Hand-over after the visit to a hotel group.

They want a self-driving indoor robot for lobbies and restaurants. It greets and guides guests, shows adverts and carries drinks. We plan 2,000 a year.

**Use.** Their adverts are made for a 21.5 inch portrait picture. Standing guests also need a touch screen centred 950 to 1,200 mm up. There are two serving levels, each for 10 kg. Drinks go at 450 to 600 mm, within reach of low armchairs: six cups up to 70 mm across that must not topple. People taking drinks shouldn't block the adverts.

**Size.** Tables stand close, so keep within 500 x 500 mm on the floor. Reception must see over it: 1,350 mm at most. Two people lift it into a van, so no more than 45 kg.

**Driving.** 1.2 m/s on tiles and carpet edges, and a 5 degree ramp. A shift is 10 hours at a mean draw of 50 W. The floor is full of people, bags and chairs, and nothing may be marked or fitted on it for guidance.

**Charging.** It backs onto our existing dock: 29.2 V, 7 A, two upward contacts 36 mm apart and about 42 mm above the floor. It must be full again in 5 hours.

**Safety.** Anyone can hit a red stop button, with up to 200 N. Loaded and at full speed on the level, it then stops within 1 m, and the screens stay on.

**Surroundings.** Indoors. Drinks get spilled on it and floors are wet-mopped. Neither may reach the electronics or the motors.

**Cost.** Works cost under 2,400 euros, bought units included.

**Our side.** We are a plastics and sheet-metal firm. The tool budget allows at most two slides in any mould. Welding is by hand and already our bottleneck, so keep it to two or three assemblies.

## Design

**What a shift in the lobby asks**

I take 40 kg for the robot and 20 kg of payload. On the 5 degree ramp, 60 kg pulls back with 60 × 9.81 × sin 5° = 51 N. On a 70 mm wheel radius that is 1.8 N m for each of two wheels. Ten hours at 50 W need 500 Wh. Two further cases size the structure: 10 kg set on a corner of the drinks shelf, and a 200 N blow on the stop button.

**Adverts in front, drinks behind**

A closed cabinet would hide the drinks, and a shelf open all round leaves no wall for a 518 mm high glass. So the body is a C seen from the side. Its front wall carries the display, and its open side faces rearward. A tub forms the lower level. The shelf's upper face lies at 522 mm. The 13.3 inch touch screen sits on a neck, centred near 1,070 mm and leaning back 27 degrees.

**Driven wheels at the front edge**

Driven wheels at mid-length would let the robot turn in a circle of about 530 mm, but they need casters at both ends, and small casters would then meet each carpet edge first. I put the 140 mm driven wheels in front and two 50 mm casters behind. That saves two casters, and the large wheels lead. The price is a turning circle of about 680 mm and a tendency to pitch forward.

Four wheels on a rigid frame would leave one driven wheel light on uneven tiles. Each therefore hangs on a 90 mm swing arm that moves 3 degrees down and 10 up, or 20 mm at the wheel. The spring gives 7.2 N/mm and is fitted 8.5 mm short, so it presses with 61 N. An oil damper and rubber stops complete it. Two dowels under each clevis set the wheel's toe.

**Hub motors, and how hard they may brake**

Geared motors in line with the wheels would have only 26 mm each between the arms and the 114 mm power board. Direct-drive motors inside the hubs need no room there and no gearbox. They give 3.5 N m steady against the ramp's 1.8, and 10 N m at peak. At 165 rpm the wheel runs 1.2 m/s. The wheel turns on two 6002 bearings, each rated above 5 kN, for a wheel load near 150 N.

I estimate the centre of mass 95 mm behind the driven axle and 298 mm up. The casters then lift at 9.81 × 95 / 298 = 3.1 m/s². The driver limits braking to 1.4 m/s², which stops the robot in 1.2² / 2.8 = 0.51 m and asks at most 2.9 N m a wheel on the level.

**Seeing through the waist**

A lidar in the front wall would see one side only, yet the robot reverses onto its dock. One on the head would look over bags and chair legs. I hang it head down in a 33 mm slot round the whole body, where it scans about 180 mm above the floor. Four 14 mm steel posts cross the slot. The rear pair's oval covers point at the lidar, so each hides only about 6 degrees. A depth camera under a brow above the display looks 48 degrees down and meets the floor about 0.65 m ahead of the base. That is only 0.14 m beyond the normal stopping distance, or 0.12 s at full speed, so how far ahead its field must reach to leave time to react is to be worked out.

**A steel spine inside plastic shells**

Shells that carry the load themselves would creep under the shelf and its 10 kg. Instead, two uprights of 25 x 25 x 1.5 mm tube rise from the deck, with beams of the same tube on top for the neck. With 10 kg on the shelf's rear corner, one upright takes about 98 N × 1.43 × 0.315 m = 44 N m. That is roughly 60 MPa at its screw holes, against 235 for S235. The blow on the stop button, square to the sloping cap, gives 200 N × 0.36 m = 72 N m there, about 100 MPa. Ribs under the cap lead that blow into the neck plate.

The body shells centre each other by tongues along their seams. Their screw holes are wide, so they settle on each other before the screws are tightened.

**Cups, spills and mop water**

Cups stand on the shelf and are steadied by a plate with six 80 mm holes. The plate lifts off four conical pegs for washing. The tub's floor is closed. Its four screws are sunk under a silicone mat and sealed by washers, and its back wall rises 6 mm behind the liner to keep drips outside, except at the two notches where the shelf brackets pass. There a 10 mm thick frame of closed-cell foam fills the gaps, about 1 mm beside each bracket and 7 mm above it, through which drips would run in. Under each of the cap's six microphone holes lies a waterproof membrane, since an open hole would lead water onto the microphones. A lip seal and an end cap close each hub.

**How the pieces are made**

At 2,000 a year moulds pay for the shells: ABS, mostly 3 mm thick with drafted walls. Only the side grilles and the rear camera's window need slides, and no mould has more than two. Shelf and cup plate are moulded in PC-ABS.

A cast chassis would need a large tool and machining. The cost aim decides for 4 mm S235 plates cut by laser, joined by bent DC01 webs and captive nuts. Only the spine and the neck are welded, which spares the welders. Shelf brackets and hub covers are die-cast A380. Arms are milled from 6061 bar, both bores from one side. Rims, axles and posts are turned. Tyres and bump stops are moulded in natural rubber.

**Supply, stop circuit and leads**

The bought 25.6 V, 20 Ah pack holds 512 Wh. It lies low between the casters to balance the spine. Motors, driver, displays, computers, lidar, cameras and casters are also bought. The charging contacts sit under a notch in the base's rear.

The stop button's two contacts each drop one drive relay; the logic supply stays on. Two more relays then brake the motors over resistors, with about 3.3 N m a wheel at full speed.

Each motor's 7 mm lead leaves through its hollow axle and hangs in a free loop beside the arm. Supply leads climb inside the rear post covers. The trunks are tied to the spine, and three leads pass the neck through a 28 x 16 mm opening, large enough for an HDMI plug.

**Building and mending it**

Wheels, arms and webs go onto the bottom plate, then the upper plate with its casters. Electrics, battery, base shells, deck and spine follow, then front, cap and head, and last tub, liner and shelf. Driver and power board drop out on one tray through the base's floor, so fuses are changed with the base shell on. Changing the battery means taking that shell off.

**Against the brief**

- Size: met, 450 x 426 x 1,190 mm against 500 x 500 x 1,350; to be checked again with the larger battery bay and the contact strip.
- Mass: about 40 kg by estimate; to be weighed. A pack half as large again adds 2.3 kg to its 4.6, which leaves 2.7 kg for brakes, skids, strip, water guards and any ballast.
- Screens and serving heights: met, with 21.5 inch, 1,070 mm (950 to 1,200 asked) and 522 mm (450 to 600). Drinks are taken from behind, clear of the adverts.
- Payload: the uprights hold by the stress above; the spine's foot, the shelf and the tub are to be load tested.
- Cups: six places; toppling to be tested. The cup plate only steadies cups and isn't sized to carry a tray.
- Speed and ramp: met on torque, with 3.5 N m against 1.8. Grip on wet tiles and crossing carpet edges at full speed are to be tested.
- Shift: missed once the pack has aged; to be tested with a new one. On paper a new pack gives 512 / 50 = 10.2 hours, a margin of 2 %, so an aged one will fall short. It takes about 30 Ah in a larger bay: aged to 80 %, that holds 25.6 × 30 × 0.8 = 614 Wh, which leaves 11 W to hold the new brakes open; their draw is to be checked.
- Charging: about 4 hours, since the robot draws 2 of the 7 A; to be tested. 30 Ah would take 30 / 5 = 6 hours, so screens and computers must sleep meanwhile, which brings it near 30 / 7 = 4.3 hours. The contacts match the dock's 36 mm spacing; drawn 41.5 mm up, they are pressed only about 0.5 mm at its 42, so their spring travel is to be worked out.
- Stop: 0.6 to 0.7 m by estimate; to be tested. The screens stay on.
- Blow on the button: missed on tipping, with no margin left. After reversing, the caster wheels stand only 99 mm behind the centre of mass, and the blow's 39 N m about them equals what the empty robot's weight holds. The uprights hold by the stress above; the spine's foot and the cap are to be tested.
- Finding its way without markings: missed for low objects beside and close behind it, which go unseen; the rest is to be tested. A contact strip round the base's foot, raised over the notch for the dock, must stop the motors, with reversing and turning slowed to suit; how far it has to give is to be worked out.
- Spills and mopping: missed at the wheels, grilles and vents; the rest is to be tested, above all at the notches for the shelf brackets and the microphone holes in the cap. The wheels have no arches and can throw mop water onto the bare power board beside them, and drips can enter the side grilles and the base cover's vents. Arches and drip guards must be designed.
- Cost: not costed; to be added up against the 2,400 euros before release. Bolted laser-cut plates, two casters and gearless drive serve it.
- Slides and welding: met, with two slides at most and two welded assemblies.

Weak spots remain. There is no friction brake, so with the stop pressed the loaded robot creeps down the ramp at an estimated 0.3 m/s. Each driven wheel needs a spring-applied brake for well over 1.8 N m, on its outer side, since hub and arm stand only 2 mm apart. It must close after the resistors have slowed the wheel, or the casters lift. A level push of about 40 × 9.81 × 0.095 / 1.06 = 35 N from behind at head height lifts the casters while the motors hold. Skids under the base's front and rear edges, clear of the dock, must catch this tilt and the blow's; how hard a push they then hold, their clearance over carpet edges and at the ramp's ends, and any ballast are to be worked out. Two set screws on a flat hold each axle against the 10 N m peak, which needs an endurance test.

The model below has none of these changes yet. Next:

1. Design and test brakes, skids, strip and water guards; they hold up its release.
2. Size the larger pack with the brakes' draw counted and fit it, then add up mass and cost.

design.py (build123d, millimetres) builds the pieces and their assembly, and ends with product, the parts list, where each made piece names the folder of its shop programs. Its other words: bodies: what moves as one, the first standing still; joins: how the copies of a body hold; joints: a tree, each at 0 in the pose drawn; holds_by: the pair that keeps a setting, or hand, or load; stops: copies that meet at the end of a range; followers: pushed along until they touch; rolls: how it runs on the floor; springs: their two ends; cables: drawn only; order: each copy with the way it comes from, and how far; show: about six seconds of the product at work; along: threaded on before the wire is fixed; in_place: wound, tied or threaded where it sits; carries: the load of its use; yearly: how many are made in a year; spec: the ratings, loads, sizes and flows of such a product; drives: what moves each axis; tools: tool points with their payload. Part 1 of 4:

FILE: design.py
"""Reception and delivery robot with two screens. The front is +y; the robot's left is -x."""

import functools
import math

from build123d import *


# ---------------------------------------------------------------- Mouldings and stock
wall, plate_t = 3, 4
gap = 0.4  # between two shells
draft = 1.5
cove = wall / 2  # radius of the inside corners between a moulding's walls
clear = {3: 3.4, 4: 4.5, 5: 5.5, 6: 6.6, 8: 9}  # ISO 273 clearance holes
loose = {3.5: 5, 4: 5.5}  # wide holes: each shell settles on its neighbours before its screws are tightened
pitch = {3: 0.5, 4: 0.7, 5: 0.8, 6: 1, 8: 1.25, 12: 1}  # ISO 261; M12 is fine
clinch_hole = {4: 5.4, 5: 6.4, 6: 8.7}  # for self-clinching nuts
pilot = {2.2: 1.7, 2.9: 2.3, 3.5: 2.8}  # for thread-forming screws
insert_d, insert_l = 5, 6  # heat-set insert M4
sprue_hole_d = 6.5  # where a sprue is drilled out
cup_d, cup_floor = 9.5, 2.5  # pocket that sinks a screw's head in a shell
guide_reach, guide_depth, guide_play, guide_lead = 4, 5, 0.3, 1.2  # ribs whose tongues centre each body shell in the next
bond_t, bond_w = 2, 6  # groove for the elastic bead under each screen's glass

# ---------------------------------------------------------------- Axes
track, axle_y = 272, 98
wheel_d, tyre_w, tyre_crown = 140, 40, 3
arm_reach, arm_droop, arm_bump = 90, -3, 10  # suspension, 20 of travel at the wheel
caster_y, caster_trail, caster_d, caster_w, caster_h = -116, 20, 50, 20, 70
axle_z, pivot_y = wheel_d / 2, axle_y - arm_reach

# ---------------------------------------------------------------- Skin
# A row: z, half width, y of the widest line, front, rear, fullness of the front and rear corners, taper of the sides
base_rows = [(37, 208, 0, 186, -197, 0.85, 0.79, 0), (50, 215, 0, 191, -209, 0.85, 0.79, 0),
             (90, 221, 0, 196, -220, 0.85, 0.8, 0), (170, 225, 0, 198, -228, 0.85, 0.8, 0)]
body_rows = [(205, 222.5, 0, 193, -227, 0.85, 0.8, 0), (240, 222, 0, 193, -226, 0.85, 0.8, 0),
             (270, 217, 15, 191, -216, 0.85, 0.81, 0), (300, 210, 30, 188, -204, 0.85, 0.82, 0),
             (340, 205, 55, 181, -197, 0.85, 0.83, 0), (400, 198, 85, 171, -197, 0.85, 0.84, 0),
             (500, 187, 93, 154, -205, 0.85, 0.86, 0), (600, 178, 79, 138, -215, 0.85, 0.88, 0),
             (700, 171, 65, 123, -225, 0.85, 0.9, 0), (800, 166, 46, 108, -222, 0.85, 0.91, 0.5),
             (870, 164, 32, 97, -202, 0.85, 0.91, 3), (935, 160, 22, 87, -182, 0.85, 0.91, 3)]
lean, cap_slope, head_tilt = 9.5, 10, 27
SPINE = Pos(0, 230, 0) * Rot(lean, 0, 0)  # y = 0 is the screen's face, z runs up along it
CAP = Pos(0, 85, 870) * Rot(-cap_slope, 0, 0)  # z = 0 is the cap's top
HEAD = Pos(0, -60, 1062) * Rot(90 + head_tilt, 0, 0)  # z = 0 is the head's back, z points rearward
seam_corners, seam_radii = [(-300, 896), (54, 833.5), (137, 254), (-300, 231)], {1: 75, 2: 125}  # white lies inside
hollow_x = 210  # the hollow of the C, in the middle and at this distance from it
ceiling_z, ceiling_ends = -50, (30, 54)  # on the cap's frame; y where it meets the back wall
hollow_middle = [(89, 368), (-60, 219), (-300, 219)], {1: 65, 2: 150}
hollow_side = [(117, 357), (-21, 219), (-300, 219)], {1: 65, 2: 105}
strip_shift, strip_taper = 13, 2.5  # the liner's edge strips narrow rearward, for draft
cap_edge_r, rim_radii = 18, {0: 2.5, wall: cove}  # the white shells' rims, outside and inside
brow_root, brow_tip, brow_top = (151, 0, 835), (124, 22, 849), (127, 0, 882)  # on the spine
cap_split_rise, cap_split_slope = 3, 8.5  # seam between cap and front shell
liner_split = 535  # seam between liner and tub, behind the shelf
drip_lip, drip_play = (320, 1.8, 6), 0.3  # the tub's back wall rises behind the liner, so that what runs down stays outside
front_guides, liner_guides = (320, 410, 500, 590, 690, 790), (550, 640, 740)  # along the spine, by turns from each side of the seam
cap_guides, belly_guides = dict(sides=(-90, -170, -235), rear=60, front=-15), dict(sides=(-130, 10), rear=85, front=(60, 100))

# ---------------------------------------------------------------- Base
base_top = 167
base_seam, base_lip = 1, 4.5  # the bowl ends this far under its cover, whose lip closes the seam from behind
bowl_top = base_top - wall - base_seam
notch_half, notch_ramp, notch_h, notch_end = 66, 14, 7, -110
wheel_window, caster_window_d = (54, 138), 104
shrouds = [(145, 143, 45, 22, 38), (172, -90, 62, 24, -43)]  # x, y, length, width, heading
shroud_wall, way_offset, way_d = 2, 18.5, 17  # cable way in the rear shrouds
vent_d, vent_pitch, vent_count, vent_y = 4, 11, (13, 9), -85
shell_screws = [(175, -20), (92, 166), (90, -179)]
cover_screws = [(112, 20), (97, -150)]

# Chassis and what it carries
bottom_z, upper_z, deck_z = 50, 155, 215
bottom_top, upper_top, deck_top = bottom_z + plate_t, upper_z + plate_t, deck_z + plate_t
bottom_outline = [(60, 185), (110, 177), (110, 127), (79, 127), (79, 22), (190, 22), (190, -58), (102, -58), (102, -193), (50, -193), (36, -204)]
upper_outline = [(90, 182), (166, 168), (166, 124), (112, 124), (112, 60), (128, 36), (128, -20), (204, -72), (202, -125), (166, -189), (60, -195)]
deck_outline = [(110, 184), (165, 170), (195, 125), (213, 60), (208, -110), (170, -178), (120, -205), (70, -205), (55, -178)]
web_t, web_flange, web_l, web_hole_x, web_hole_y = 2.5, 24, 110, 14.5, 42
web_h = upper_z - bottom_top
web_line = [(web_flange, web_t / 2), (0, web_t / 2), (0, web_h - web_t / 2), (-web_flange, web_h - web_t / 2)]
web_stands = [(-76.5, -115, 90), (76.5, -115, -90), (0, 160, 0)]
tower_t, tower_w, tower_half, tower_flange, tower_hole = 3, 54, 47, 25, (63, 16)
tower_h = upper_z - caster_h
tower_line = [(-tower_half - tower_flange, tower_h - tower_t / 2), (-tower_half, tower_h - tower_t / 2), (-tower_half, tower_t / 2),
              (tower_half, tower_t / 2), (tower_half, tower_h - tower_t / 2), (tower_half + tower_flange, tower_h - tower_t / 2)]
caster_plate, caster_holes = (52, 2.5), 38  # top plate of a 50 mm caster
post_d, post_l, post_thread = 14, deck_z - upper_top, 16
battery, battery_y = (146, 190, 90), -90  # low and as far back as the bowl allows, against pitching forward
pad, pad_t, pad_squeezed, side_pads_y = (46, 70), 3, 2, (-52, 10)  # foam between the pack and the strap and webs that hold it
strap_t, strap_w, strap_foot, strap_hole = 2, 50, 16, (107.5, 14)
strap_half, strap_h = (size + pad_squeezed + strap_t / 2 for size in (battery[1] / 2, battery[2]))
strap_line = [(-strap_half - strap_foot, strap_t / 2), (-strap_half, strap_t / 2), (-strap_half, strap_h),
              (strap_half, strap_h), (strap_half, strap_t / 2), (strap_half + strap_foot, strap_t / 2)]
hatch, hatch_y, hatch_lap, hatch_screws = (126, 130), 93, 17, (142, 110)  # driver and power board drop out through it on their tray, with their leads plugged
service_play, service_rim = 1.5, (1.8, 11)  # the bowl's floor is open under that tray, so that the fuses are changed with the bowl on
driver, driver_ear, driver_y, driver_holes = (92, 64, 33), 11, 110, (104, 48)
motor_port, driver_ports, driver_port_z = (14, 12), {"drive": (0, 14), "windings": (15, 12), "signals": (27, 9)}, 23  # on its rear face: x and height, x and width
contact_block, contact_y, contact_screw_x = (96, 34, 7), -160, 40
contact_way, pack_power_x, pack_data_x = (-52, 15), -35, 45

# Suspension
arm_w, arm_x, arm_top, arm_nose = 25, 95.5, 22, 11
arm_outline = [(-10, -10), (62, -10), (78, -14), (104, -14), (114, arm_nose), (149, arm_nose), (149, arm_top), (32, arm_top), (12, 10), (-10, 10)]
arm_radii = {0: 9, 1: 30, 2: 30, 3: 10, 4: 8, 5: 3, 6: 3, 7: 20, 8: 20, 9: 9}
arm_window, set_screw_pitch = (44, 3, 46, 14), 12
pin_d, pin_play, pin_float, pin_head, pin_groove = 10, 0.04, 0.5, (14, 3), (8, 1.1)  # groove for a DIN 6799 clip
bush_d, bush_l, bush_flange = 12, 9, (18, 1)
clevis_t, clevis_h, clevis_span, clevis_screws = 3, 28, (-62, 12), (-19, -43)
dowel_d, dowel_l, dowel_play, clevis_dowels = 5, 8, 0.03, (3, -55)  # two ISO 2338 pins set each wheel's toe and take side knocks
dowel_slot, arm_float = 6.5, 0.7  # the rear dowel stands in a slot; the arm's end play is more than the bent clevis scatters
clevis_half = arm_w / 2 + bush_flange[1] + arm_float / 2 + clevis_t / 2
clevis_line = [(-clevis_half, clevis_h), (-clevis_half, clevis_t / 2), (clevis_half, clevis_t / 2), (clevis_half, clevis_h)]
spring_reach, spring_d, spring_wire, spring_coils, spring_free, seat_d, seat_depth = 132, 21, 2.5, 8.5, 72.5, 21.5, 3
spring_z = axle_z + arm_top - seat_depth
bump_l, bump_cone, bump_flange, bump_hole = 42, (8, 15), (23, 2), 8
spring_top = upper_z - bump_flange[1]
spring_l = spring_top - spring_z
rebound, rebound_stud = (15, 20), (4, 10)
damper_reach, damper_d, damper_l, damper_travel, damper_rod, damper_button = 44, 12, 56, (-2.5, 9.5), 3.5, (8, 4)  # its sprung rod follows the arm's top
damper_z = axle_z + arm_top + damper_button[1] + damper_travel[1] + 0.5

# Hub motor; z points outward from the wheel's middle
rim_d, rim_bore, rim_w, rim_flange = 104, 86, 36, (107, 2)  # the tyre is pushed on up to the flange
hub_screw_d, hub_screw_r, hub_screws, hub_thread = 3, 47, 6, 7
cover_d, cover_t, spigot_h, spigot_bore = 103.4, 4, 3.9, 80
bearing_bore, bearing_d, bearing_w, bearing_ring, bearing_z = 15, 32, 9, 20.4, 11  # 6002-2RS
bearing_seat, bearing_float = bearing_d - 0.012, 0.2  # M7; the float keeps the two bearings from pinching each other
seal_d, seal_w, hub_end = 24, 5, 26  # lip seal 15 x 24 x 5
boss_d, nose_d = 42, 32
stub_d, stub_flat, collar_d, stator_seat, stator_flat, stator_z = 14, 1, 20, 17, 7.7, 3
axle_end, axle_shoulder = arm_x - arm_w / 2 - track / 2, arm_x + arm_w / 2 - track / 2
lead_d, core_d = 7, 1.7  # the motor's lead: three phases of 0.75 mm2 and nine screened cores for Hall sensors and encoder
axle_bore, lead_slot = 8.5, (8, -10, 2)
stator_d, stator_bore, stator_w, stator_slots, coil_w, air_gap, magnet_w = 78, 52, 26, 27, 33, 0.6, 28
encoder_ring, encoder_head, encoder_seat, encoder_gap = (48, 38, 3), (10, 4), 1.5, 0.8

# ---------------------------------------------------------------- Body
belly_z, belly_edge, belly_chamfer = 200, 210, 16
band_start = 38  # seam between front shell and belly pan
belly_screws = [(128, 168), (203, 55), (105, -196)]
lidar_y, lidar_d, lidar_l, lidar_head = 71, 55, 33, (47, 15)
lidar_holes, lidar_plate, lidar_screw_x = 34, (96, 46), 40  # it lifts out on its plate
main_switch, switch_cut, switch_well = (-36, -190), (19.2, 12.9), (32, 26, 6)  # sunk in the belly
dock_at, dock_window = (36, -219), (13, 6)  # the slot in the rear rim; the robot backs onto its dock
dock_z, dock_screws = 211, (11, 12)
grille_y, grille_z, grille_l, grille_pitch, grille_slot, grille_bridge, grille_tilt = -50, 244, 62, 7, 3.2, 6, 3
rim_at, rim_slope = (96, 340), 8
floor_z = 327  # top of the tub's floor, on the spine
basin_rows = [(floor_z, 188, -160, 30, -362, 0.9, 0.81, 0), (floor_z + 45, 196.5, -160, 30, -371, 0.9, 0.81, 0)]
mat_t, mat_edge, mat_front = 2, 2, (190, -125, -164)  # front edge: half width, y at the corners and in the middle
mat_r = 10
floor_screws, floor_sprue = [(100, -180), (100, -305)], (0, -240)  # under the mat
floor_cup, floor_washer, floor_ribs = (14, 3.5), (11, 4.2, 1.2), (-162, -210, -270, -322)  # the screws are sunk and sealed
floor_seat = floor_z - floor_cup[1]
floor_under = floor_seat - cup_floor
glass, glass_z, glass_room = (297, 518, 3), 557.5, 1
panel, tray_depth, tray_window = (278, 488, 12), 16, (144, 205)  # 21.5 inch panel
panel_holes, panel_thread = (200, 100), 5  # VESA 200 x 100, M4
tray_screws, tray_access_d, display_port = (360, 540, 720), 10, 690
eye_window, eye_along = (58, 12, 3.5), 13.5
low_window, low_window_z = (24, 5), 270
low_boss_x, low_sensor_y = 20, -12
camera, camera_holes = (60, 17, 12), 45
mount_t, mount_w, mount_y, mount_screw = 1.5, 64, -12, (22, 828)
rear_eye, rear_eye_z = (34, 16), -24
rear_eye_screw, rear_eye_l = (24, -258), 19
stop_at, stop_dish = (-106, -222), (50, 36, 4)
strut_x, strut_span, strut_play = 76, (-226, -172), 0.2  # ribs that lead a blow on the stop button into the neck plate
antenna, antenna_at = (14, 50, 1), (128, -110)
button_d, button_l, stop_stroke, wake_stroke = 22, 28, 3, 1.5  # 22 mm panel switches
button_key, stop_head = (3.2, 12.95), (26, 5.5)  # IEC 60947-5-1 keyway; the mushroom stands proud of the cap even when latched
mic_y, mic_r, mic_d, mic_screw_x = -75, 36, 3, 22
mic_seal = (8, 0.5)  # membrane that keeps water out of each microphone hole

# Spine and deck
tube, tube_wall, tube_r = 25, 1.5, 3
upright_x, upright_y = 98, -37.5
foot_plate, foot_y, foot_screws = (244, 72), 138, [(64, 163), (98, 112)]
cross_plate, cross_z, liner_peg_x, liner_peg = (211, 36, 3), (580, 760), 55, (5.2, 6.5)
grommet_bore, grommet_hole, grommet_flange = 4.8, 8, (11, 1.5)
tie_x, tie_lift, tie_span, tie_hole_d, tie_band = (-70, -43, -18, 14, 43), 12, 19, 3, (2.5, 1)
beam_top, beam_span, trunk_z = ceiling_z + wall + tube, (-160, -8), -34
neck_plate_w, neck_plate_front, tongue_root, tongue_w, tongue_l = 212, -45, -170, 170, 58
cap_screws = [(70, -62), (70, -140)]
ceiling_screw_y = -148
block, block_z = (15, 15, 56), 490
support_t, support_w, support_span, support_foot, support_screw_x = 2, 250, (-154, 28), 22, 110
computer, computer_y, computer_holes, port_z = (130, 96, 36), -28, (142, 70), 24
speaker, speaker_at, speaker_holes = (28, 58, 48), (180, -48), (-21, 20)
board_t = 1.6
power_board, power_screws, power_y, spacer_l = (114, 114), [(51, 51), (36, -49)], 97, 50
control_board, control_holes, control_at, control_lift = (96, 56), (86, 46), (30, -115), 8
power_plugs = {"battery": (-22, -50), "charge": (-49, -52), "drive": (22, -50), "switch": (-51, -20), "stop": (-52, -5), "computer": (-51, 22), "screens": (-51, 39),
               "control": (35, 50), "windings": (51, -30), "signals": (48, -52), "pack": (40, -37)}
fuse_at, fuse_peg_d = (-24, -33), 2.4
control_plugs = {"power": (40, 0), "computer": (-25, 21), "range": (0, 21), "dock": (-10, -21)}

# ---------------------------------------------------------------- Shelf
shelf_z, shelf_h, shelf_lip = 510, 14, 2
shelf_top = shelf_z + shelf_h - shelf_lip
shelf_lip_r = 0.8  # at the lip's root, small against sink over the skirt
tray_outline = dict(half=198, widest=-40, rear=-217, front_corner=191, rear_corner=(183, -181), front_r=16, rear_r=72, hollow=6)
shelf_front, plate_front = 66, 58
comb_flats, comb_groove, comb_depth, comb_margin = 44, 2, 0.6, 14
shelf_ribs_x, shelf_ribs_y, shelf_screws_y = [k * upright_x / 4 for k in range(-6, 7)], (0, -60, -130, -160, -187), (30, -105)
bracket_w, bracket_h, bracket_tip, bracket_foot, bracket_wall = 31, 14, -140, 456, 4.5
bracket_leg, bracket_cheek, bracket_toe, bracket_bolts = 5, 11, 4, (470, 505)  # on the spine
notch_seal_t = 10  # foam round each bracket, where it passes the tub's back wall
cup_plate_z, cup_plate_t, cup_hole_d, cup_pitch, cup_y, cup_stagger = 580, 5, 80, 110, -14, 20
cup_posts, cup_post_d, cup_post_bore = [(164, 30), (164, -149)], 14.5, 10
cup_plate_wall, cup_vent_d = 4, 4
cup_peg_h, cup_peg_play, cup_peg_taper = 6, 0.3, 8  # the posts stand on conical pegs, and the plate lifts off by any edge for washing

# ---------------------------------------------------------------- Neck and head
neck, neck_wall, neck_r, neck_y, neck_bend_r = (60, 26), 1.5, 12, -116, 42
plug_t, neck_screw_x, neck_way, bush_grip = 6, 21, (28, 16), 0.06  # an HDMI or RJ45 plug passes before the slit bushes go in
collar, collar_top, collar_h, collar_rim_h = (98, 60), (68, 34), 11, 1.4
collar_wall, collar_screw_x, neck_hole = 2, 36, (61, 28)
head, head_r, head_wall, head_seam, head_face = (370, 268), 34, 2.5, -15, -20
hump, hump_r, hump_h, hump_blend = (332, 140), 22, 38, 5
chin_w, chin_h, chin_holes, chin_pitch, chin_y = 224, 20, (22, 6), 7, -102
head_screws = [(160, 116), (175, 0), (160, -116)]
head_neck_y, head_button_y = -21, 40
head_glass_t, head_panel = 2, (305, 185, 5)  # 13.3 inch panel
head_plate, head_plate_y, head_plate_z, head_plate_screws = (300, 76, 3), -21, 24, (280, 56)
head_plate_window = (56, 36)
tablet, tablet_x, tablet_holes, tablet_lift = (84, 72), 88, (74, 62), 10
chin_speaker, chin_speaker_x = (74, 42, 14), 41

SIDES, side_names = (-1, 1), ("left", "right")
UP, DOWN = (Align.CENTER, Align.CENTER, Align.MIN), (Align.CENTER, Align.CENTER, Align.MAX)
FLIP = Rot(180, 0, 0)
FORWARD, REARWARD = Rot(-90, 0, 0), Rot(90, 0, 0)  # turn z to +y, to -y


def sin(angle):
    return math.sin(math.radians(angle))


def cos(angle):
    return math.cos(math.radians(angle))


def tan(angle):
    return math.tan(math.radians(angle))


def both(points):
    """Each point on the left and on the right."""
    return [(side * x, *rest) for x, *rest in points for side in SIDES]


def corners(length, width, x=0, y=0):
    return [(x + i * length / 2, y + k * width / 2) for i in SIDES for k in SIDES]


def at(frame, x, y, z):
    """Where a point of that frame lies."""
    return (frame * Pos(x, y, z)).position


def meet(frame, y, plane):
    """Where the line that runs up at y in that frame meets a plane."""
    return plane.intersect(Axis(at(frame, 0, y, 0), Plane(frame).z_dir))


# ---------------------------------------------------------------- Sizes that follow from those above
foot_top = deck_top + plate_t
upright_ends = [at(SPINE.inverse(), *meet(SPINE, upright_y, end)).Z for end in (Plane.XY.offset(foot_top), Plane(CAP).offset(beam_top - tube))]
neck_plate_mid = beam_top + plate_t / 2
neck_plate_line = [(neck_plate_front, neck_plate_mid), (tongue_root, neck_plate_mid),
                   (tongue_root - tongue_l * cos(cap_slope), neck_plate_mid - tongue_l * sin(cap_slope))]
neck_foot = at(CAP, 0, tongue_root, neck_plate_mid).Z + plate_t / 2
neck_knee = meet(Pos(0, neck_y, 0), 0, Plane(HEAD * Pos(0, head_neck_y, 0) * FORWARD))
neck_end = at(HEAD, 0, head_neck_y, head_plate_z)
collar_y = at(CAP.inverse(), *meet(Pos(0, neck_y, 0), 0, Plane(CAP).offset(collar_h - collar_wall / 2))).Y
support_line = [(support_span[0] - support_foot, deck_top + support_t / 2), (support_span[0], deck_top + support_t / 2),
                *((y, meet(Pos(0, y, 0), 0, Plane(SPINE).offset(floor_under - support_t / 2)).Z) for y in support_span),
                (support_span[1], deck_top + support_t / 2), (support_span[1] + support_foot, deck_top + support_t / 2)]
support_screws = both([(support_screw_x, support_span[0] - support_foot / 2 - 2), (support_screw_x, support_span[1] + support_foot / 2 + 2)])
brow_angle = math.degrees(math.atan2(brow_tip[2] - brow_root[2], brow_tip[1]))
EYE = Pos(0, *brow_root[1:]) * Rot(brow_angle, 0, 0) * Pos(0, eye_along, 0)  # on the spine; z points into the brow
camera_z = wall + 0.5
mount_knee = meet(Pos(0, mount_y, 0), 0, Plane(EYE).offset(camera_z + camera[2] + mount_t / 2))
mount_tip = at(EYE, 0, camera[1] / 2, camera_z + camera[2] + mount_t / 2)
mount_line = [(mount_y, mount_screw[1] - 6), (mount_y, mount_knee.Z), (mount_tip.Y, mount_tip.Z)]
post_points = both([shroud[:2] for shroud in shrouds])
way_points = both([(x + way_offset * cos(heading), y + way_offset * sin(heading)) for x, y, _, _, heading in shrouds[1:]])
web_places = [Pos(x, y, bottom_top) * Rot(0, 0, turn) for x, y, turn in web_stands]
web_feet, web_heads = ([tuple(at(place, k * web_hole_y, side * web_hole_x, 0))[:2] for place in web_places for k in SIDES] for side in (1, -1))
tower_points = both([(x, y) for x, y in corners(2 * tower_hole[1], 2 * tower_hole[0], track / 2, caster_y)])
caster_points = both(corners(caster_holes, caster_holes, track / 2, caster_y))
clevis_points = both([(arm_x, pivot_y + y) for y in clevis_screws])
dowel_points = both([(arm_x, pivot_y + y) for y in clevis_dowels])
spring_points = both([(arm_x, pivot_y + spring_reach)])
damper_points = both([(arm_x, pivot_y + damper_reach)])
strap_points = corners(2 * strap_hole[1], 2 * strap_hole[0], 0, battery_y)
driver_points = corners(*driver_holes, 0, driver_y)
spacer_points = both([(x, power_y + y) for x, y in power_screws])
hatch_points = corners(*hatch_screws, 0, hatch_y)
contact_points = both([(contact_screw_x, contact_y)])
dock_points = [(dock_at[0] + side * dock_screws[0], dock_at[1] + dock_screws[1]) for side in SIDES]
lidar_points = corners(lidar_holes, lidar_holes, 0, lidar_y)
lidar_plate_points = both([(lidar_screw_x, lidar_y)])
computer_points = corners(*computer_holes, 0, computer_y)
control_points = corners(*control_holes, *control_at)
speaker_points = both([(speaker_at[0] + speaker_holes[0], speaker_at[1] + k * speaker_holes[1]) for k in SIDES])
cup_points = [(x, cup_y - row * cup_pitch - (0 if x else cup_stagger)) for x in (-cup_pitch, 0, cup_pitch) for row in (0, 1)]
hub_points = [(hub_screw_r * cos(k * 360 / hub_screws), hub_screw_r * sin(k * 360 / hub_screws)) for k in range(hub_screws)]
mic_points = [(mic_r * cos(30 + k * 60), mic_y + mic_r * sin(30 + k * 60)) for k in range(6)]
bottom_taps = {3: contact_points, 4: both(shell_screws) + hatch_points + spring_points}
electrics_taps = {3: spacer_points, 4: driver_points}
upper_taps = {4: both(cover_screws), damper_d: damper_points}
deck_taps = {4: both(belly_screws) + support_screws + computer_points + speaker_points + lidar_plate_points, 3: control_points}


# ================================================================ Features that many pieces use
def profile(points, radii=None, grow=0):
    """A polygon with rounded corners; radii: one for all, or {corner: radius}."""
    with BuildSketch() as sketch:
        Polygon(*points, align=None)
        for k, r in (radii if isinstance(radii, dict) else dict.fromkeys(range(len(points)), radii) if radii else {}).items():
            fillet(sketch.vertices().sort_by_distance((*points[k], 0))[0], r)
        if grow:
            offset(amount=grow, kind=Kind.INTERSECTION)
    return sketch.sketch


def mirrored(half):
    return half + [(-x, y) for x, y in reversed(half)]


def across(points, radii=None, grow=0, half=400):
    """A side view (y, z) drawn across the robot."""
    with BuildPart() as part:
        extrude(Plane.YZ * profile(points, radii, grow), half, both=True)
    return part.part


def turned(points, radii=None):
    """A half section (radius, z) turned about z."""
    with BuildPart() as part:
        revolve(Plane.XZ * profile(points, radii), Axis.Z)
    return part.part


def peg(d, z0, z1, taper=draft):
    """A round boss or core pin, d across at z1 and thicker toward z0."""
    return turned([(0, z0), (d / 2 + abs(z1 - z0) * tan(taper), z0), (d / 2, z1), (0, z1)])


def ring(outside, bore, z0, z1):
    return turned([(bore / 2, z0), (outside / 2, z0), (outside / 2, z1), (bore / 2, z1)])


def tapered(*levels):
    """A block with straight flanks through levels (z, length, width, corner radius); without a radius it is an oval."""
    with BuildPart() as part:
        for z, length, width, *r in levels:
            with BuildSketch(Plane.XY.offset(z)):
                RectangleRounded(length, width, r[0]) if r else SlotOverall(length, width)
        loft(ruled=True)
    return part.part


def flanks(size, r, z0, z1, inset):
    """A rounded block that has its size at z0 and narrows by the draft toward z1."""
    return tapered(*[(z, size[0] - 2 * less, size[1] - 2 * less, max(r - less, 0.5)) for z in (z0, z1) for less in [inset + abs(z - z0) * tan(draft)]])


def coved(room, end, r=cove):
    """A room whose lowest (0) or highest (-1) face has rounded edges."""
    with BuildPart() as part:
        add(room)
        fillet(part.faces().sort_by(Axis.Z)[end].edges(), r)
    return part.part


def rib(length, z0, z1, root=1.8, taper=0.75):
    """A rib along x, with its root at z0."""
    tip = root - 2 * abs(z1 - z0) * tan(taper)
    return across([(-root / 2, z0), (root / 2, z0), (tip / 2, z1), (-tip / 2, z1)], half=length / 2)


def folded(line, t, half):
    """A strip t thick, bent along a middle line (y, z) with an inner radius of t."""
    line = [Vector(*p) for p in line]
    normals = [(b - a).normalized().cross(Vector(0, 0, -1)) for a, b in zip(line, line[1:])]
    mitres = [normals[0], *((a + b) / (1 + a.dot(b)) for a, b in zip(normals, normals[1:])), normals[-1]]
    points = [p + m * t / 2 for p, m in zip(line, mitres)] + [p - m * t / 2 for p, m in zip(line[::-1], mitres[::-1])]
    radii = {}
    for k, (a, b) in enumerate(zip(normals, normals[1:]), 1):
        radii[k], radii[len(points) - 1 - k] = (t, 2 * t) if a.cross(b).Z > 0 else (2 * t, t)
    return across([(p.X, p.Y) for p in points], radii, half=half)


def holes(d, points, depth=2000):
    """Holes along z in the piece that is being built, centred on the points."""
    with Locations(*points):
        Cylinder(d / 2, depth, mode=Mode.SUBTRACT)


def countersink(d, depth):
    """Room for an ISO 10642 screw whose head lies at z = 0."""
    head_r, shank_r = 1.12 * d, clear[d] / 2
    return turned([(0, 1), (head_r, 1), (head_r, 0), (shank_r, shank_r - head_r), (shank_r, -depth), (0, -depth)])


def blind_thread(d, length):
    """A tapped hole that goes down from z = 0, with the drill's run-out under it."""
    core, depth = round(d - pitch[d], 1) / 2, length + 4 * pitch[d]
    return turned([(0, 0), (d / 2, 0), (d / 2, -length), (core, -length), (core, -depth), (0, -depth - core * tan(31))])


def dimple():
    """What the drill's point leaves where it takes a sprue off a wall that must stay tight."""
    return turned([(0, 1), (sprue_hole_d / 2, 1), (sprue_hole_d / 2, 0), (0, -sprue_hole_d / 2 * tan(31))])


def cup(z0, z1, grow=0, d=cup_d):
    """The pocket for a screw's head, from a shell's outside at z0 to the seat at z1; grown, the cup round it."""
    return peg(d + 2 * grow, z0, z1 + math.copysign(grow, z1 - z0))


def button_hole():
    """For a 22 mm switch, with the keyway that keeps it from turning."""
    with BuildSketch() as sketch:
        Circle(button_d / 2 + 0.15)
        Rectangle(*button_key, align=(Align.CENTER, Align.MIN))
    return sketch.sketch


# ================================================================ The skin, from which the shells are cut
def plan(z, half, widest, front, rear, front_full, rear_full, taper, inset=0):
    """A level section: four quarters, each as full as its corner asks (0.71 is an ellipse)."""
    half, front, rear = half - inset, front - inset, rear + inset
    quarters = []
    for side in SIDES:
        for y, full in ((front, front_full), (rear, rear_full))[::-side]:
            tip, corner, flank = Vector(0, y, z), Vector(side * (half + (y - widest) * tan(taper)), y, z), Vector(side * half, widest, z)
            reach = 4 * full - 2.75
            poles = [tip, tip + (corner - tip) * reach, corner, flank + (corner - flank) * reach, flank]
            quarters.append(Edge.make_bezier(*poles[::-1 if len(quarters) % 2 else 1]))
    return Wire(quarters)


def even(rows, heights):
    """Rows at the given heights, on curves that pass through the given rows and never overshoot them."""
    steps = [b[0] - a[0] for a, b in zip(rows, rows[1:])]
    rates = [[(v - u) / h for u, v in zip(a, b)] for a, b, h in zip(rows, rows[1:], steps)]
    slopes = [rates[0], *([2 * p * q / (p + q) if p * q > 0 else 0 for p, q in zip(a, b)] for a, b in zip(rates, rates[1:])), rates[-1]]
    out = []
    for z in heights:
        k = min(sum(z > row[0] for row in rows[1:]), len(steps) - 1)
        t, h = (z - rows[k][0]) / steps[k], steps[k]
        out.append([(1 + 2 * t) * (1 - t) ** 2 * a + t * (1 - t) ** 2 * h * p + t * t * (3 - 2 * t) * b + t * t * (t - 1) * h * q
                    for a, b, p, q in zip(rows[k], rows[k + 1], slopes[k], slopes[k + 1])])
    return out


def hull(rows, count, inset=0, start=0):
    low, high = rows[0][0] + start, rows[-1][0]
    return Solid.make_loft([plan(*row, inset) for row in even(rows, [low + (high - low) * k / (count - 1) for k in range(count)])])


def prism(row, *levels):
    """Straight flanks through one section, at levels (z, inset)."""
    return Solid.make_loft([plan(z, *row[1:], inset) for z, inset in levels], ruled=True)


@functools.cache
def body_hull(inset):
    return hull(body_rows, 24, inset)


@functools.cache
def brow(inset):
    """The hood over the depth camera."""
    root, tip, top = (Vector(*p) for p in (brow_root, brow_tip, brow_top))
    faces = [Plane(EYE * FLIP), Plane(tip, z_dir=Vector(1, 0, 0).cross(tip - top)), Plane(SPINE.inverse() * CAP)]
    faces += [Plane(Vector(side * tip.X, tip.Y, tip.Z), z_dir=(side * n.X, n.Y, n.Z)) for n in [(top - tip).cross(root - tip)] for side in SIDES]
    with BuildPart() as part:
        with Locations((0, 10, tip.Z)):
            Box(2 * (root.X - 2 - inset), 44, 100)
        for face in faces:
            split(bisect_by=face.offset(-inset), keep=Keep.BOTTOM)
    return part.part.moved(SPINE)


@functools.cache
def black_skin(inset):
    """The outside of the body, or the room that lies so far inside it."""
    with BuildPart() as part:
        add(body_hull(inset))
        split(bisect_by=Plane(CAP).offset(-inset), keep=Keep.BOTTOM)
        fillet(part.faces().sort_by(Axis.Z)[-1].edges(), cap_edge_r - inset)
        split(bisect_by=Plane(SPINE * FORWARD).offset(-inset), keep=Keep.BOTTOM)
        add(brow(inset))
    return part.part


@functools.cache
def white_side(grow=0):
    return across(seam_corners, seam_radii, grow)


@functools.cache
def hollow(grow):
    """The open side of the C, whose back wall is crowned toward the rear."""
    sections = []
    for x, (lower, radii) in ((-hollow_x, hollow_side), (0, hollow_middle), (hollow_x, hollow_side)):
        upper = [(y, meet(Pos(0, y, 0), 0, Plane(CAP).offset(ceiling_z)).Z) for y in (lower[-1][0], ceiling_ends[x != 0])]
        sections.append((Plane.YZ.offset(x) * profile(upper + lower, radii, grow)).face().outer_wire())
    return Solid.make_loft(sections)


def cap_split(rise=0):
    return Plane(SPINE * Pos(0, brow_tip[1], brow_tip[2] + cap_split_rise) * Rot(cap_split_slope, 0, 0)).offset(rise)


def cap_side(grow=0):
    """All that lies on the cap's side of its seams."""
    with BuildPart() as part:
        with Locations((0, 0, 900)):
            Box(600, 560, 300)
        split(bisect_by=cap_split(-grow))
        add(white_side(-grow), mode=Mode.SUBTRACT)
        add(across([(-400, 700), (30, 700), (30, 800), (-400, 885)]), mode=Mode.SUBTRACT)
    return part.part.solids().sort_by(Axis.Z)[-1]


def front_side(grow=0):
    """All that lies on the front shell's side of its seams."""
    with BuildPart() as part:
        add(across([(band_start, belly_edge + 1), (320, belly_edge + 1), (320, 1000), (band_start, 1000)], grow=grow, half=300))
        split(bisect_by=cap_split(grow), keep=Keep.BOTTOM)
        add(white_side(-grow), mode=Mode.SUBTRACT)
    return part.part


def grille(rows):
    """Slots of both side grilles; rows count up from the seam, and all but the odd ones above it have a bridge."""
    with BuildPart() as part:
        with BuildSketch(Plane.YZ.offset(body_rows[0][1] - 24)):
            with Locations(Pos(grille_y, grille_z) * Rot(0, 0, grille_tilt)):
                for row in rows:
                    whole, z = row > 0 and row % 2, row * grille_pitch - math.copysign(2, row)
                    with Locations(*[(side * (grille_l + grille_bridge) / 4, z) for side in ((0,) if whole else SIDES)]):
                        SlotOverall(grille_l if whole else (grille_l - grille_bridge) / 2, grille_slot)
        extrude(amount=30)
        mirror(about=Plane.YZ)
    return part.part


tub_grille, band_grille = range(1, 8), range(-3, 0)
RIGHT = Vector(1, 0, 0)


def first_hit(shape, start, way):
    return min((point for point, _ in shape.find_intersection_points(Axis(start, way)) if (point - start).dot(way) > 0), key=lambda point: (point - start).length)


def guide(start, outward, onward, length, neighbour):
    """A rib, so long, on the wall that lies outward of start; its tongue reaches onward past the seam, inside the room of the neighbouring shell."""
    edge, back = -guide_play, -guide_depth
    with BuildPart() as part:
        add(across([(edge, -1.5), (edge, 1), (edge - guide_lead, guide_reach), (back, guide_reach), (back - length * tan(0.75), -length), (15, -length), (15, -1.5)], half=2))
        add(rib(40, -length, guide_reach, 1.2 + 2 * (length + guide_reach) * tan(0.6), 0.6).moved(Rot(0, 0, 90)), mode=Mode.INTERSECT)
    return part.part.moved(Plane(first_hit(neighbour, start, outward), outward.cross(onward), onward).location)


def on_both_walls(ribs, form):
    """The right side's ribs, ended within the wall of that form, and their mirror images."""
    ribs = (Part() + ribs) & form
    return [ribs, ribs.mirror(Plane.YZ)]


def side_seam(z):
    """Where the seam between the front shell and the white ones passes this height on the spine."""
    return first_hit(white_side(), at(SPINE, 0, 20, z), -Plane(SPINE).y_dir)


# ================================================================ Shells of the base
def base_form(inset):
    """The bowl as a solid, or the room that lies so far inside it. The notch under its rear passes over the dock's tongue."""
    floor, notch_w = base_rows[0][0] + inset, 2 * notch_half + inset / 2
    with BuildPart() as part:
        add(hull(base_rows, 12, inset, start=inset))
        with Locations((0, notch_end - 100)):
            add(tapered((floor - notch_h, notch_w + 4 * notch_ramp, 200 + 4 * notch_ramp, 2 + 2 * notch_ramp), (floor + notch_h, notch_w, 200, 2)), mode=Mode.SUBTRACT)
        if inset == wall:
            sides = [face for face in part.faces() if face.center().Z > floor + notch_h + 1]
            fillet([edge for face in sides for edge in face.edges() if edge.center().Z < floor + notch_h + 1], 2 * cove)
    return part.part


def base_openings():
    """Windows in the floor for the wheels, casters and charging contacts."""
    z0, z1 = base_rows[0][0] - 1, base_rows[0][0] + wall + 0.3
    with BuildPart() as part:
        with BuildSketch(Plane.XY.offset(z0)):
            with Locations(*both([(track / 2, axle_y)])):
                RectangleRounded(*wheel_window, 14)
            with Locations(*both([(track / 2, caster_y)])):
                Circle(caster_window_d / 2)
        extrude(amount=z1 - z0)
        with BuildSketch(Plane.XY.offset(z0 + notch_h)):
            with Locations((0, contact_y)):
                RectangleRounded(contact_block[0] + 2, contact_block[1] + 2, 5)
        extrude(amount=z1 - z0)
    return part.part


def make_base_shell():
    floor = base_rows[0][0]
    with BuildPart() as part:
        add(base_form(0))
        add(base_form(wall), mode=Mode.SUBTRACT)
        split(bisect_by=Plane.XY.offset(bowl_top), keep=Keep.BOTTOM)
        with Locations(*[(0, y) for y in (-35, 0)]):
            add(rib(150, floor + wall - 0.5, floor + wall + 4))
        window, (rim_t, rim_h) = (hatch[0] + 2 * hatch_lap + 2 * service_play, hatch[1] + 2 * service_play), service_rim
        with Locations((0, hatch_y)):
            add(flanks(window, 6, floor + 1, floor + rim_h, -rim_t))
            add(flanks(window, 6, floor + rim_h + 1, floor - 1, 0), mode=Mode.SUBTRACT)
        with Locations(*both(shell_screws)):
            add(cup(floor + 1, bottom_z - cup_floor, cup_floor))
            add(cup(floor - 1, bottom_z - cup_floor), mode=Mode.SUBTRACT)
        holes(loose[4], [(x, y, bottom_z) for x, y in both(shell_screws)], 10)
        add(base_openings(), mode=Mode.SUBTRACT)
    return part.part


def shroud_forms(inset, z0, z1):
    """The oval covers of the four posts, the rear pair pointing at the lidar."""
    forms = []
    for x, y, length, width, heading in shrouds:
        sizes = [(z, length - more, width - more) for z in (z0, z1) for more in [2 * inset + 2 * (z - base_top - 16) * tan(1)]]
        forms += [tapered(*sizes).moved(Pos(side * x, y) * Rot(0, 0, side * heading)) for side in SIDES]
    return forms


def make_base_cover():
    rim, under = even(base_rows, [base_top])[0], base_top - wall
    with BuildPart() as part:
        add(prism(rim, (under, 0), (base_top, 0.1)))
        fillet(part.faces().sort_by(Axis.Z)[-1].edges(), 2)
        add(prism(rim, (under - base_lip, wall + 0.9), (under + 1, wall + 0.6)) - prism(rim, (under - 7, wall + 2.3), (under + 2, wall + 2.6)))
        add(shroud_forms(0, under + 1, belly_z - gap))
        add(shroud_forms(shroud_wall, under - 1, belly_z), mode=Mode.SUBTRACT)
        with Locations(*[(0, y) for y in (165, 5)]):
            add(rib(170, under + 0.5, upper_top))
        with Locations(*both(cover_screws)):
            add(cup(base_top - 1, upper_top + cup_floor, cup_floor))
            add(cup(base_top + 1, upper_top + cup_floor), mode=Mode.SUBTRACT)
        holes(clear[4], both(cover_screws))
        with Locations((0, vent_y, under)):
            with GridLocations(vent_pitch, vent_pitch, *vent_count):
                Cylinder(vent_d / 2, 10, mode=Mode.SUBTRACT)
        with Locations((0, lidar_y, base_top)):
            add(dimple(), mode=Mode.SUBTRACT)
    return part.part


# ================================================================ Shells of the body
def belly_form():
    return prism(body_rows[0], (belly_z, belly_chamfer), (belly_edge, 0), (belly_edge + 45, 1))


def belly_room():
    """The inside of the pan, round the cups of its screws."""
    with BuildPart() as part:
        add(prism(body_rows[0], (belly_z + wall, belly_chamfer + 1), (belly_edge + 1.5, 3.9), (belly_edge + 50, 3)))
        fillet(part.faces().sort_by(Axis.Z)[0].edges(), 3 * cove)
        fillet(part.edges().filter_by_position(Axis.Z, belly_edge + 1, belly_edge + 2), cove)
        with Locations(*both(belly_screws)):
            add(cup(belly_z, deck_z - cup_floor, cup_floor), mode=Mode.SUBTRACT)
        fillet(part.edges(Select.NEW), cove)
    return part.part


def switch_pocket(grow=0):
    length, width, depth = switch_well
    return flanks((length, width), 4, belly_z + (1 if grow else -1), belly_z + depth + grow, -grow).moved(Pos(*main_switch))


def belly_guide_ribs():
    """They centre the tub and the front shell."""
    up, room, (front_x, front_y) = Vector(0, 0, 1), body_hull(wall), belly_guides["front"]
    seam = lambda x, y: first_hit(white_side(), Vector(x, y, belly_z), up)
    spots = [(seam(0, y), RIGHT) for y in belly_guides["sides"]] + [(seam(belly_guides["rear"], body_rows[0][4] + 15), Vector(0, -1, 0))]
    spots += [(Vector(0, front_y, belly_edge + 1), RIGHT), (Vector(front_x, 0, belly_edge + 1), Vector(0, 1, 0))]
    inside = prism(body_rows[0], (belly_z + 1.5, belly_chamfer), (belly_edge + 1, 1.5), (belly_edge + 50, 2))
    return on_both_walls([guide(start, way, up, start.Z - belly_z, room) for start, way in spots], inside)


def make_belly_pan():
    with BuildPart() as part:
        add(belly_form())
        add(belly_room(), mode=Mode.SUBTRACT)
        add(white_side(gap / 2), mode=Mode.SUBTRACT)
        add(front_side(gap / 2) - [cup(belly_z, deck_z, cup_floor + cove).moved(Pos(x, y)) for x, y in both(belly_screws)], mode=Mode.SUBTRACT)
        with Locations(*[(0, y) for y in (130, 10, -70, -150)]):
            add(rib(230, belly_z + wall - 0.5, belly_z + wall + 7))
        add(belly_guide_ribs())
        with Locations(*dock_points):
            add(peg(6, belly_z + wall - 1, dock_z, 1))
            add(peg(pilot[2.9] - 0.2, dock_z + 1, belly_z + wall - 0.9, 0.6), mode=Mode.SUBTRACT)
        with Locations(dock_at):
            add(flanks(dock_window, 2, dock_z, belly_z, -0.15), mode=Mode.SUBTRACT)
        add(switch_pocket(cup_floor))
        add(switch_pocket(), mode=Mode.SUBTRACT)
        with Locations(*both(belly_screws)):
            add(cup(belly_z - 1, deck_z - cup_floor), mode=Mode.SUBTRACT)
        holes(loose[4], [(x, y, deck_z) for x, y in both(belly_screws)], 10)
        holes(lidar_d + 2, [(0, lidar_y, belly_z)], 10)
        add(shroud_forms(shroud_wall - 0.3, belly_z - 1, belly_z + wall + 1), mode=Mode.SUBTRACT)
        with Locations((*main_switch, belly_z + switch_well[2])):
            Box(*switch_cut, 10, mode=Mode.SUBTRACT)
        add(grille(band_grille), mode=Mode.SUBTRACT)
    return part.part


def basin(grow=0):
    """The well of the tub, on the spine."""
    return coved(Solid.make_loft([plan(z - grow, *rest, -grow) for z, *rest in basin_rows], ruled=True), 0, cove + grow)


def tub_hollow(grow):
    """All that lies over the tub's rim and in its well."""
    with BuildPart() as part:
        with Locations(Pos(0, *rim_at) * Rot(rim_slope, 0, 0) * Pos(0, 0, -grow)):
            Box(1000, 1000, 700, align=UP)
        add(basin(grow).moved(SPINE))
        if grow == wall:
            fillet(part.edges(Select.NEW), cove)
        add(hollow(grow), mode=Mode.INTERSECT)
        if not grow:
            fillet(part.edges(Select.NEW).sort_by_distance(at(SPINE, 0, mat_front[2], floor_z))[0], cove)
    return part.part


@functools.cache
def tub_form(inset):
    """The tub as a solid, or the room that lies so far inside it."""
    with BuildPart() as part:
        add(body_hull(inset))
        split(bisect_by=Plane(SPINE).offset(liner_split + 40), keep=Keep.BOTTOM)
        add(tub_hollow(inset), mode=Mode.SUBTRACT)
        if inset in rim_radii:
            fillet([edge for edge in part.edges(Select.NEW) if abs(edge.center().X) > upright_x / 2], rim_radii[inset])
    return part.part


notch_line = mirrored([(bracket_w / 2 - 0.5, bracket_foot - 1.5), (bracket_w / 2 + 1.5, liner_split + drip_lip[2] + 3)])


def bracket_notches(grow=0):
    """Where the shelf brackets pass through the tub's back wall."""
    with BuildPart() as part:
        with BuildSketch(Plane.XZ.offset(55)):
            with Locations(*both([(upright_x, 0)])):
                add(profile(notch_line, grow=grow))
        extrude(amount=25)
    return part.part


def drip_room(less=0):
    """The room within which the tub's lip lies, on the spine."""
    length, _, high = drip_lip
    return flanks((length, 120), 1, liner_split - wall, liner_split + high - less, less).moved(Pos(0, upright_y))


def floor_pockets(grow=0):
    return [cup(floor_z + (-1 if grow else 1), floor_seat, grow, floor_cup[0]).moved(Pos(x, y)) for x, y in both(floor_screws)]


def make_tub():
    back_wall = lambda inset: hollow(inset).moved(SPINE.inverse())
    seat = back_wall(wall + drip_play).split(Plane.XY.offset(liner_split - gap / 2))
    with BuildPart() as part:
        add((tub_form(0) & white_side(-gap / 2)).moved(SPINE.inverse()))
        split(bisect_by=Plane.XY.offset(liner_split - gap / 2), keep=Keep.BOTTOM)
        add(tub_form(wall).moved(SPINE.inverse()), mode=Mode.SUBTRACT)
        add(grille(tub_grille).moved(SPINE.inverse()), mode=Mode.SUBTRACT)
        add((drip_room() & back_wall(wall + drip_play + drip_lip[1])) - back_wall(wall / 2) - seat)
        add(bracket_notches(), mode=Mode.SUBTRACT)
        with Locations(*[(0, y) for y in floor_ribs]):  # they stand on the support
            add(rib(support_w - 10, floor_z - wall + 0.5, floor_under))
        add(floor_pockets(cup_floor))
        add(floor_pockets(), mode=Mode.SUBTRACT)
        holes(loose[4], [(x, y, floor_seat) for x, y in both(floor_screws)], 8)
        with Locations(Pos(*floor_sprue, floor_z - wall) * FLIP):
            add(dimple(), mode=Mode.SUBTRACT)
    return part.part


@functools.cache
def liner_form(inset):
    """The liner as a solid, or the room that lies so far inside it."""
    rows = [(z, half, widest + strip_shift, front + strip_shift, *rest, max(taper, strip_taper)) for z, half, widest, front, *rest, taper in body_rows[5:]]
    with BuildPart() as part:
        add(hull(rows, 16, inset))
        add(hollow(inset), mode=Mode.SUBTRACT)
        if inset in rim_radii:
            fillet([edge for edge in part.edges(Select.NEW) if edge.center().Z > rows[0][0] + 1], rim_radii[inset])
    return part.part


ceiling_points = both([(upright_x, ceiling_screw_y)])
cross_back = upright_y - tube / 2 - cross_plate[2]
liner_places = [Pos(x, cross_back, z) * FORWARD for x, z in both([(liner_peg_x, z) for z in cross_z])]


def liner_blank():
    wall_middle, pin_end = hollow(wall / 2).moved(SPINE.inverse()), hollow(wall - 0.6).moved(SPINE.inverse())
    with BuildPart() as part:
        add((liner_form(0) & white_side(-gap / 2)).moved(SPINE.inverse()))
        split(bisect_by=Plane.XY.offset(liner_split + gap / 2))
        add(liner_form(wall).moved(SPINE.inverse()), mode=Mode.SUBTRACT)
        ribs = [guide(side_seam(z), RIGHT, Plane(SPINE).y_dir, 12, body_hull(wall)) for z in liner_guides]
        add([each.moved(SPINE.inverse()) for each in on_both_walls(ribs, liner_form(wall / 2))])
        r, tip, seat = liner_peg[0] / 2, liner_peg[1], -grommet_flange[1]
        for place in liner_places:  # pegs that push into the spine's grommets
            add(turned([(0, -25), (3.9, -25), (3.5, seat), (r + 0.1, seat), (r, tip - 1), (r - 0.4, tip), (0, tip)]).moved(place) - wall_middle)
            add(peg(2.2, tip + 1, -21, 0.6).moved(place) - pin_end, mode=Mode.SUBTRACT)
    return part.part


def make_liner():
    with BuildPart() as part:
        add(liner_blank())
        with Locations(*[SPINE.inverse() * CAP * Pos(x, y, ceiling_z) for x, y in ceiling_points]):
            Cylinder(loose[4] / 2, 4 * wall, mode=Mode.SUBTRACT)
    return part.part


def tray(grow=0, ahead=2):
    """The recess for the large display, on the spine; the glass lies on a narrow dam, with its bead in the groove round it."""
    more, fuller = 2 * (glass_room + grow), grow / 3  # the groove's back is rounded more fully, so that it runs into the side walls
    length, width, r = glass[0] + more + fuller, glass[1] + more + fuller, grow + fuller
    flare = 0.3 + ahead / 20
    with BuildPart() as part:
        with Locations(Pos(0, 0, glass_z) * FORWARD):
            add(coved(tapered((-glass[2] - bond_t - grow, length, width, 2 + r), (ahead, length + flare, width + flare, 2 + flare / 2 + r)), 0, cove + r))
            if not grow:
                add(flanks((length, width), 4 + bond_w, -glass[2] - bond_t - 1, -glass[2], bond_w), mode=Mode.SUBTRACT)
            add(coved(tapered((-tray_depth - grow, panel[0] + more + 1, panel[1] + more + 1, 2 + grow), (0, panel[0] + more + 2, panel[1] + more + 2, 2.5 + grow)), 0, cove + grow))
        if grow == wall:
            fillet(part.edges(Select.NEW), cove)
    return part.part


@functools.cache
def front_form(inset):
    with BuildPart() as part:
        add(black_skin(inset).moved(SPINE.inverse()))
        add(tray(inset), mode=Mode.SUBTRACT)
    return part.part


def front_room():
    """The inside of the front shell, rounded where the display's recess meets the side walls."""
    with BuildPart() as part:
        add(body_hull(wall).moved(SPINE.inverse()))
        add(tray(wall, ahead=32), mode=Mode.SUBTRACT)
        fillet(part.edges(Select.NEW), cove)
        split(bisect_by=Plane(FORWARD).offset(-wall), keep=Keep.BOTTOM)
        add(brow(wall).moved(SPINE.inverse()))
    return part.part


tray_places = [Pos(side * upright_x, 0, z) * FORWARD for z in tray_screws for side in SIDES]
tray_seat = upright_y + tube / 2
panel_places = [Pos(x, -tray_depth - wall, z) * REARWARD for x, z in corners(*panel_holes, 0, glass_z)]

LOW_SENSOR = Pos(0, low_sensor_y, at(SPINE.inverse(), 0, body_rows[2][3], low_window_z).Z) * FORWARD


def brow_cove():
    """Rounds the corner between the brow and the flat of the screen's face."""
    (half, y, z), leg = brow_root, cove
    points = [(y, z - leg), (y, z), (y + leg * cos(brow_angle), z + leg * sin(brow_angle)), (y - leg / 2, z + leg / 2)]
    return across(points, {1: cove}, half=half - 2 * wall)


def make_front_shell():
    with BuildPart() as part:
        add(front_form(0) & front_side(-gap / 2).moved(SPINE.inverse()))
        add(front_room(), mode=Mode.SUBTRACT)
        add(brow_cove())
        ribs = [guide(side_seam(z), RIGHT, -Plane(SPINE).y_dir, 50, body_hull(wall) if z < liner_split else liner_form(wall)) for z in front_guides]
        add(on_both_walls([each.moved(SPINE.inverse()) for each in ribs], front_form(wall / 2)))
        with Locations(*panel_places):  # the panel is screwed to these pads, and the bead only seals and steadies the glass
            add(peg(2.5 * 4, -wall + 0.5, glass[2] + panel[2] - tray_depth - wall, 10))
            Cylinder(clear[4] / 2, 4 * wall, mode=Mode.SUBTRACT)
        with Locations(*tray_places):  # bosses for inserts
            add(peg(2 * insert_d, -tray_depth - 1, tray_seat))
            add(peg(insert_d, tray_seat - 1, tray_seat + insert_l, 0), mode=Mode.SUBTRACT)
            add(peg(insert_d - 0.4, tray_seat, -tray_depth - wall / 2, 0.75), mode=Mode.SUBTRACT)
        with BuildSketch(Plane(Pos(0, -tray_depth, glass_z) * FORWARD)):
            with Locations(*[(0, side * (tray_window[1] / 2 + 16)) for side in SIDES]):
                RectangleRounded(*tray_window, 10)
            Circle(sprue_hole_d / 2)
        extrude(amount=wall + 1, both=True, mode=Mode.SUBTRACT)
        with BuildSketch(Plane(EYE).offset(-1)):
            RectangleRounded(*eye_window)
        extrude(amount=wall + 1.3, mode=Mode.SUBTRACT)
        with BuildSketch(Plane(LOW_SENSOR)):
            SlotOverall(*low_window)
        extrude(amount=20, mode=Mode.SUBTRACT)
        seats = [Pos(side * mount_screw[0], mount_y + mount_t / 2, mount_screw[1]) * FORWARD for side in SIDES]
        for place in seats + [LOW_SENSOR * Pos(side * low_boss_x, 0, 0) for side in SIDES]:  # bosses
            with Locations(place):
                length = -place.position.Y - wall + 1.2
                add(peg(6, length, 0, 1))
                add(peg(pilot[2.9] - 0.2, -1, length - 0.3, 0.6), mode=Mode.SUBTRACT)
    return part.part


def stop_well(grow=0):
    """The shallow dish round the stop button."""
    mouth, floor, depth = stop_dish
    return turned([(0, 1), (mouth / 2 + (mouth - floor) / 2 / depth, 1), (floor / 2, -depth), (0, -depth)]).moved(Pos(*stop_at, -grow))


@functools.cache
def cap_form(inset):
    with BuildPart() as part:
        add(black_skin(inset).moved(CAP.inverse()))
        add(stop_well(inset), mode=Mode.SUBTRACT)
    return part.part


def rear_window():
    with BuildPart() as part:
        with BuildSketch(Plane.XZ.offset(-rear_eye_screw[1] + 10)):
            with Locations((0, rear_eye_z)):
                SlotOverall(*rear_eye)
        extrude(amount=40)
    return part.part


cap_bosses = [(both(cap_screws), 3.5, beam_top + plate_t), (both([(mic_screw_x, mic_y)]), 2.9, -11), (both([rear_eye_screw]), 2.9, -14)]


def cap_guide_ribs():
    """They centre the liner and the front shell, on the cap's frame."""
    down, rearward = -Plane(CAP).z_dir, -Plane(CAP).y_dir
    seam = lambda x, y: first_hit(white_side(), at(CAP, x, y, 0), down)
    spots = [(seam(0, y), RIGHT, liner_form(wall)) for y in cap_guides["sides"]] + [(seam(cap_guides["rear"], rear_eye_screw[1]), rearward, liner_form(wall))]
    spots += [(meet(CAP, cap_guides["front"], cap_split()), RIGHT, body_hull(wall))]
    return on_both_walls([guide(start, way, down, -at(CAP.inverse(), *start).Z, room).moved(CAP.inverse()) for start, way, room in spots], cap_form(wall / 2))


def make_cap():
    with BuildPart() as part:
        add(cap_form(0) & cap_side(-gap / 2).moved(CAP.inverse()))
        add(cap_form(wall), mode=Mode.SUBTRACT)
        for points, d, z in cap_bosses:
            with Locations(*points):
                add(peg(2 * d, -wall + 1, z, 1))
                add(peg(pilot[d] - 0.2, z - 1, -wall + 0.9, 0.6), mode=Mode.SUBTRACT)
        with Locations(*[(0, y) for y in (-25, -165)]):
            add(rib(250, -wall + 0.5, -wall - 6))
        add(cap_guide_ribs())
        strut = rib(strut_span[1] - strut_span[0], -wall + 0.5, -32, 2)
        tongue = Plane(CAP.inverse() * Pos(0, 0, neck_foot + strut_play))
        add([strut.moved(Pos(side * strut_x, sum(strut_span) / 2) * Rot(0, 0, 90)).split(tongue) for side in SIDES])
        with BuildSketch(Plane.XY.offset(1)):
            with Locations((0, collar_y + 2)):
                SlotOverall(neck_hole[0] + 1, neck_hole[1] + 2)
            with Locations(*both([(collar_screw_x, collar_y)])):
                Circle(1.25)
            with Locations(stop_at):
                add(button_hole())
            with Locations((0, mic_y)):
                with PolarLocations(mic_r, 6, 30):
                    Circle(mic_d / 2)
        extrude(amount=-wall - stop_dish[2] - 2, mode=Mode.SUBTRACT)
        add(rear_window(), mode=Mode.SUBTRACT)
    return part.part


def make_mat():
    with BuildPart() as part:
        with BuildSketch(Plane.XY.offset(floor_z)) as outline:
            add(Face(plan(0, *basin_rows[0][1:], mat_edge)))
            with BuildLine():
                edge = ThreePointArc((-mat_front[0], mat_front[1]), (0, mat_front[2]), mat_front[:2])
                Polyline(edge @ 1, (mat_front[0], 50), (-mat_front[0], 50), edge @ 0)
            make_face(mode=Mode.SUBTRACT)
            fillet(outline.vertices().group_by(Axis.Y, tol_digits=2)[-1], mat_r)
        extrude(amount=mat_t)
    return part.part


# ================================================================ Shelf and cup plate
def tray_plan(front, inset=0):
    """The outline that shelf and cup plate share; its front follows the crown of the back wall."""
    size = tray_outline
    nose, flank, corner = (size["front_corner"] - inset, front + size["hollow"] - inset), (size["half"] - inset, size["widest"]), size["rear_corner"]
    corner = (corner[0] - inset * 0.8, corner[1] + inset * 0.8)
    with BuildSketch() as sketch:
        with BuildLine():
            for side in SIDES:
                ThreePointArc(*[(side * x, y) for x, y in (nose, flank, corner)])
            ThreePointArc((-nose[0], nose[1]), (0, front - inset), nose)
            ThreePointArc((-corner[0], corner[1]), (0, size["rear"] + inset), corner)
        make_face()
        fillet(sketch.vertices().group_by(Axis.Y)[0], size["rear_r"] - inset)
        fillet(sketch.vertices().group_by(Axis.Y)[-1], max(size["front_r"] - inset, 2))
    return sketch.sketch


def tray_block(*levels, front=shelf_front):
    with BuildPart() as part:
        loft([Pos(0, 0, z) * tray_plan(front, inset) for z, inset in levels], ruled=True)
    return part.part


shelf_screws = both([(upright_x, y) for y in shelf_screws_y])
bracket_floor = shelf_z - bracket_h + bracket_wall
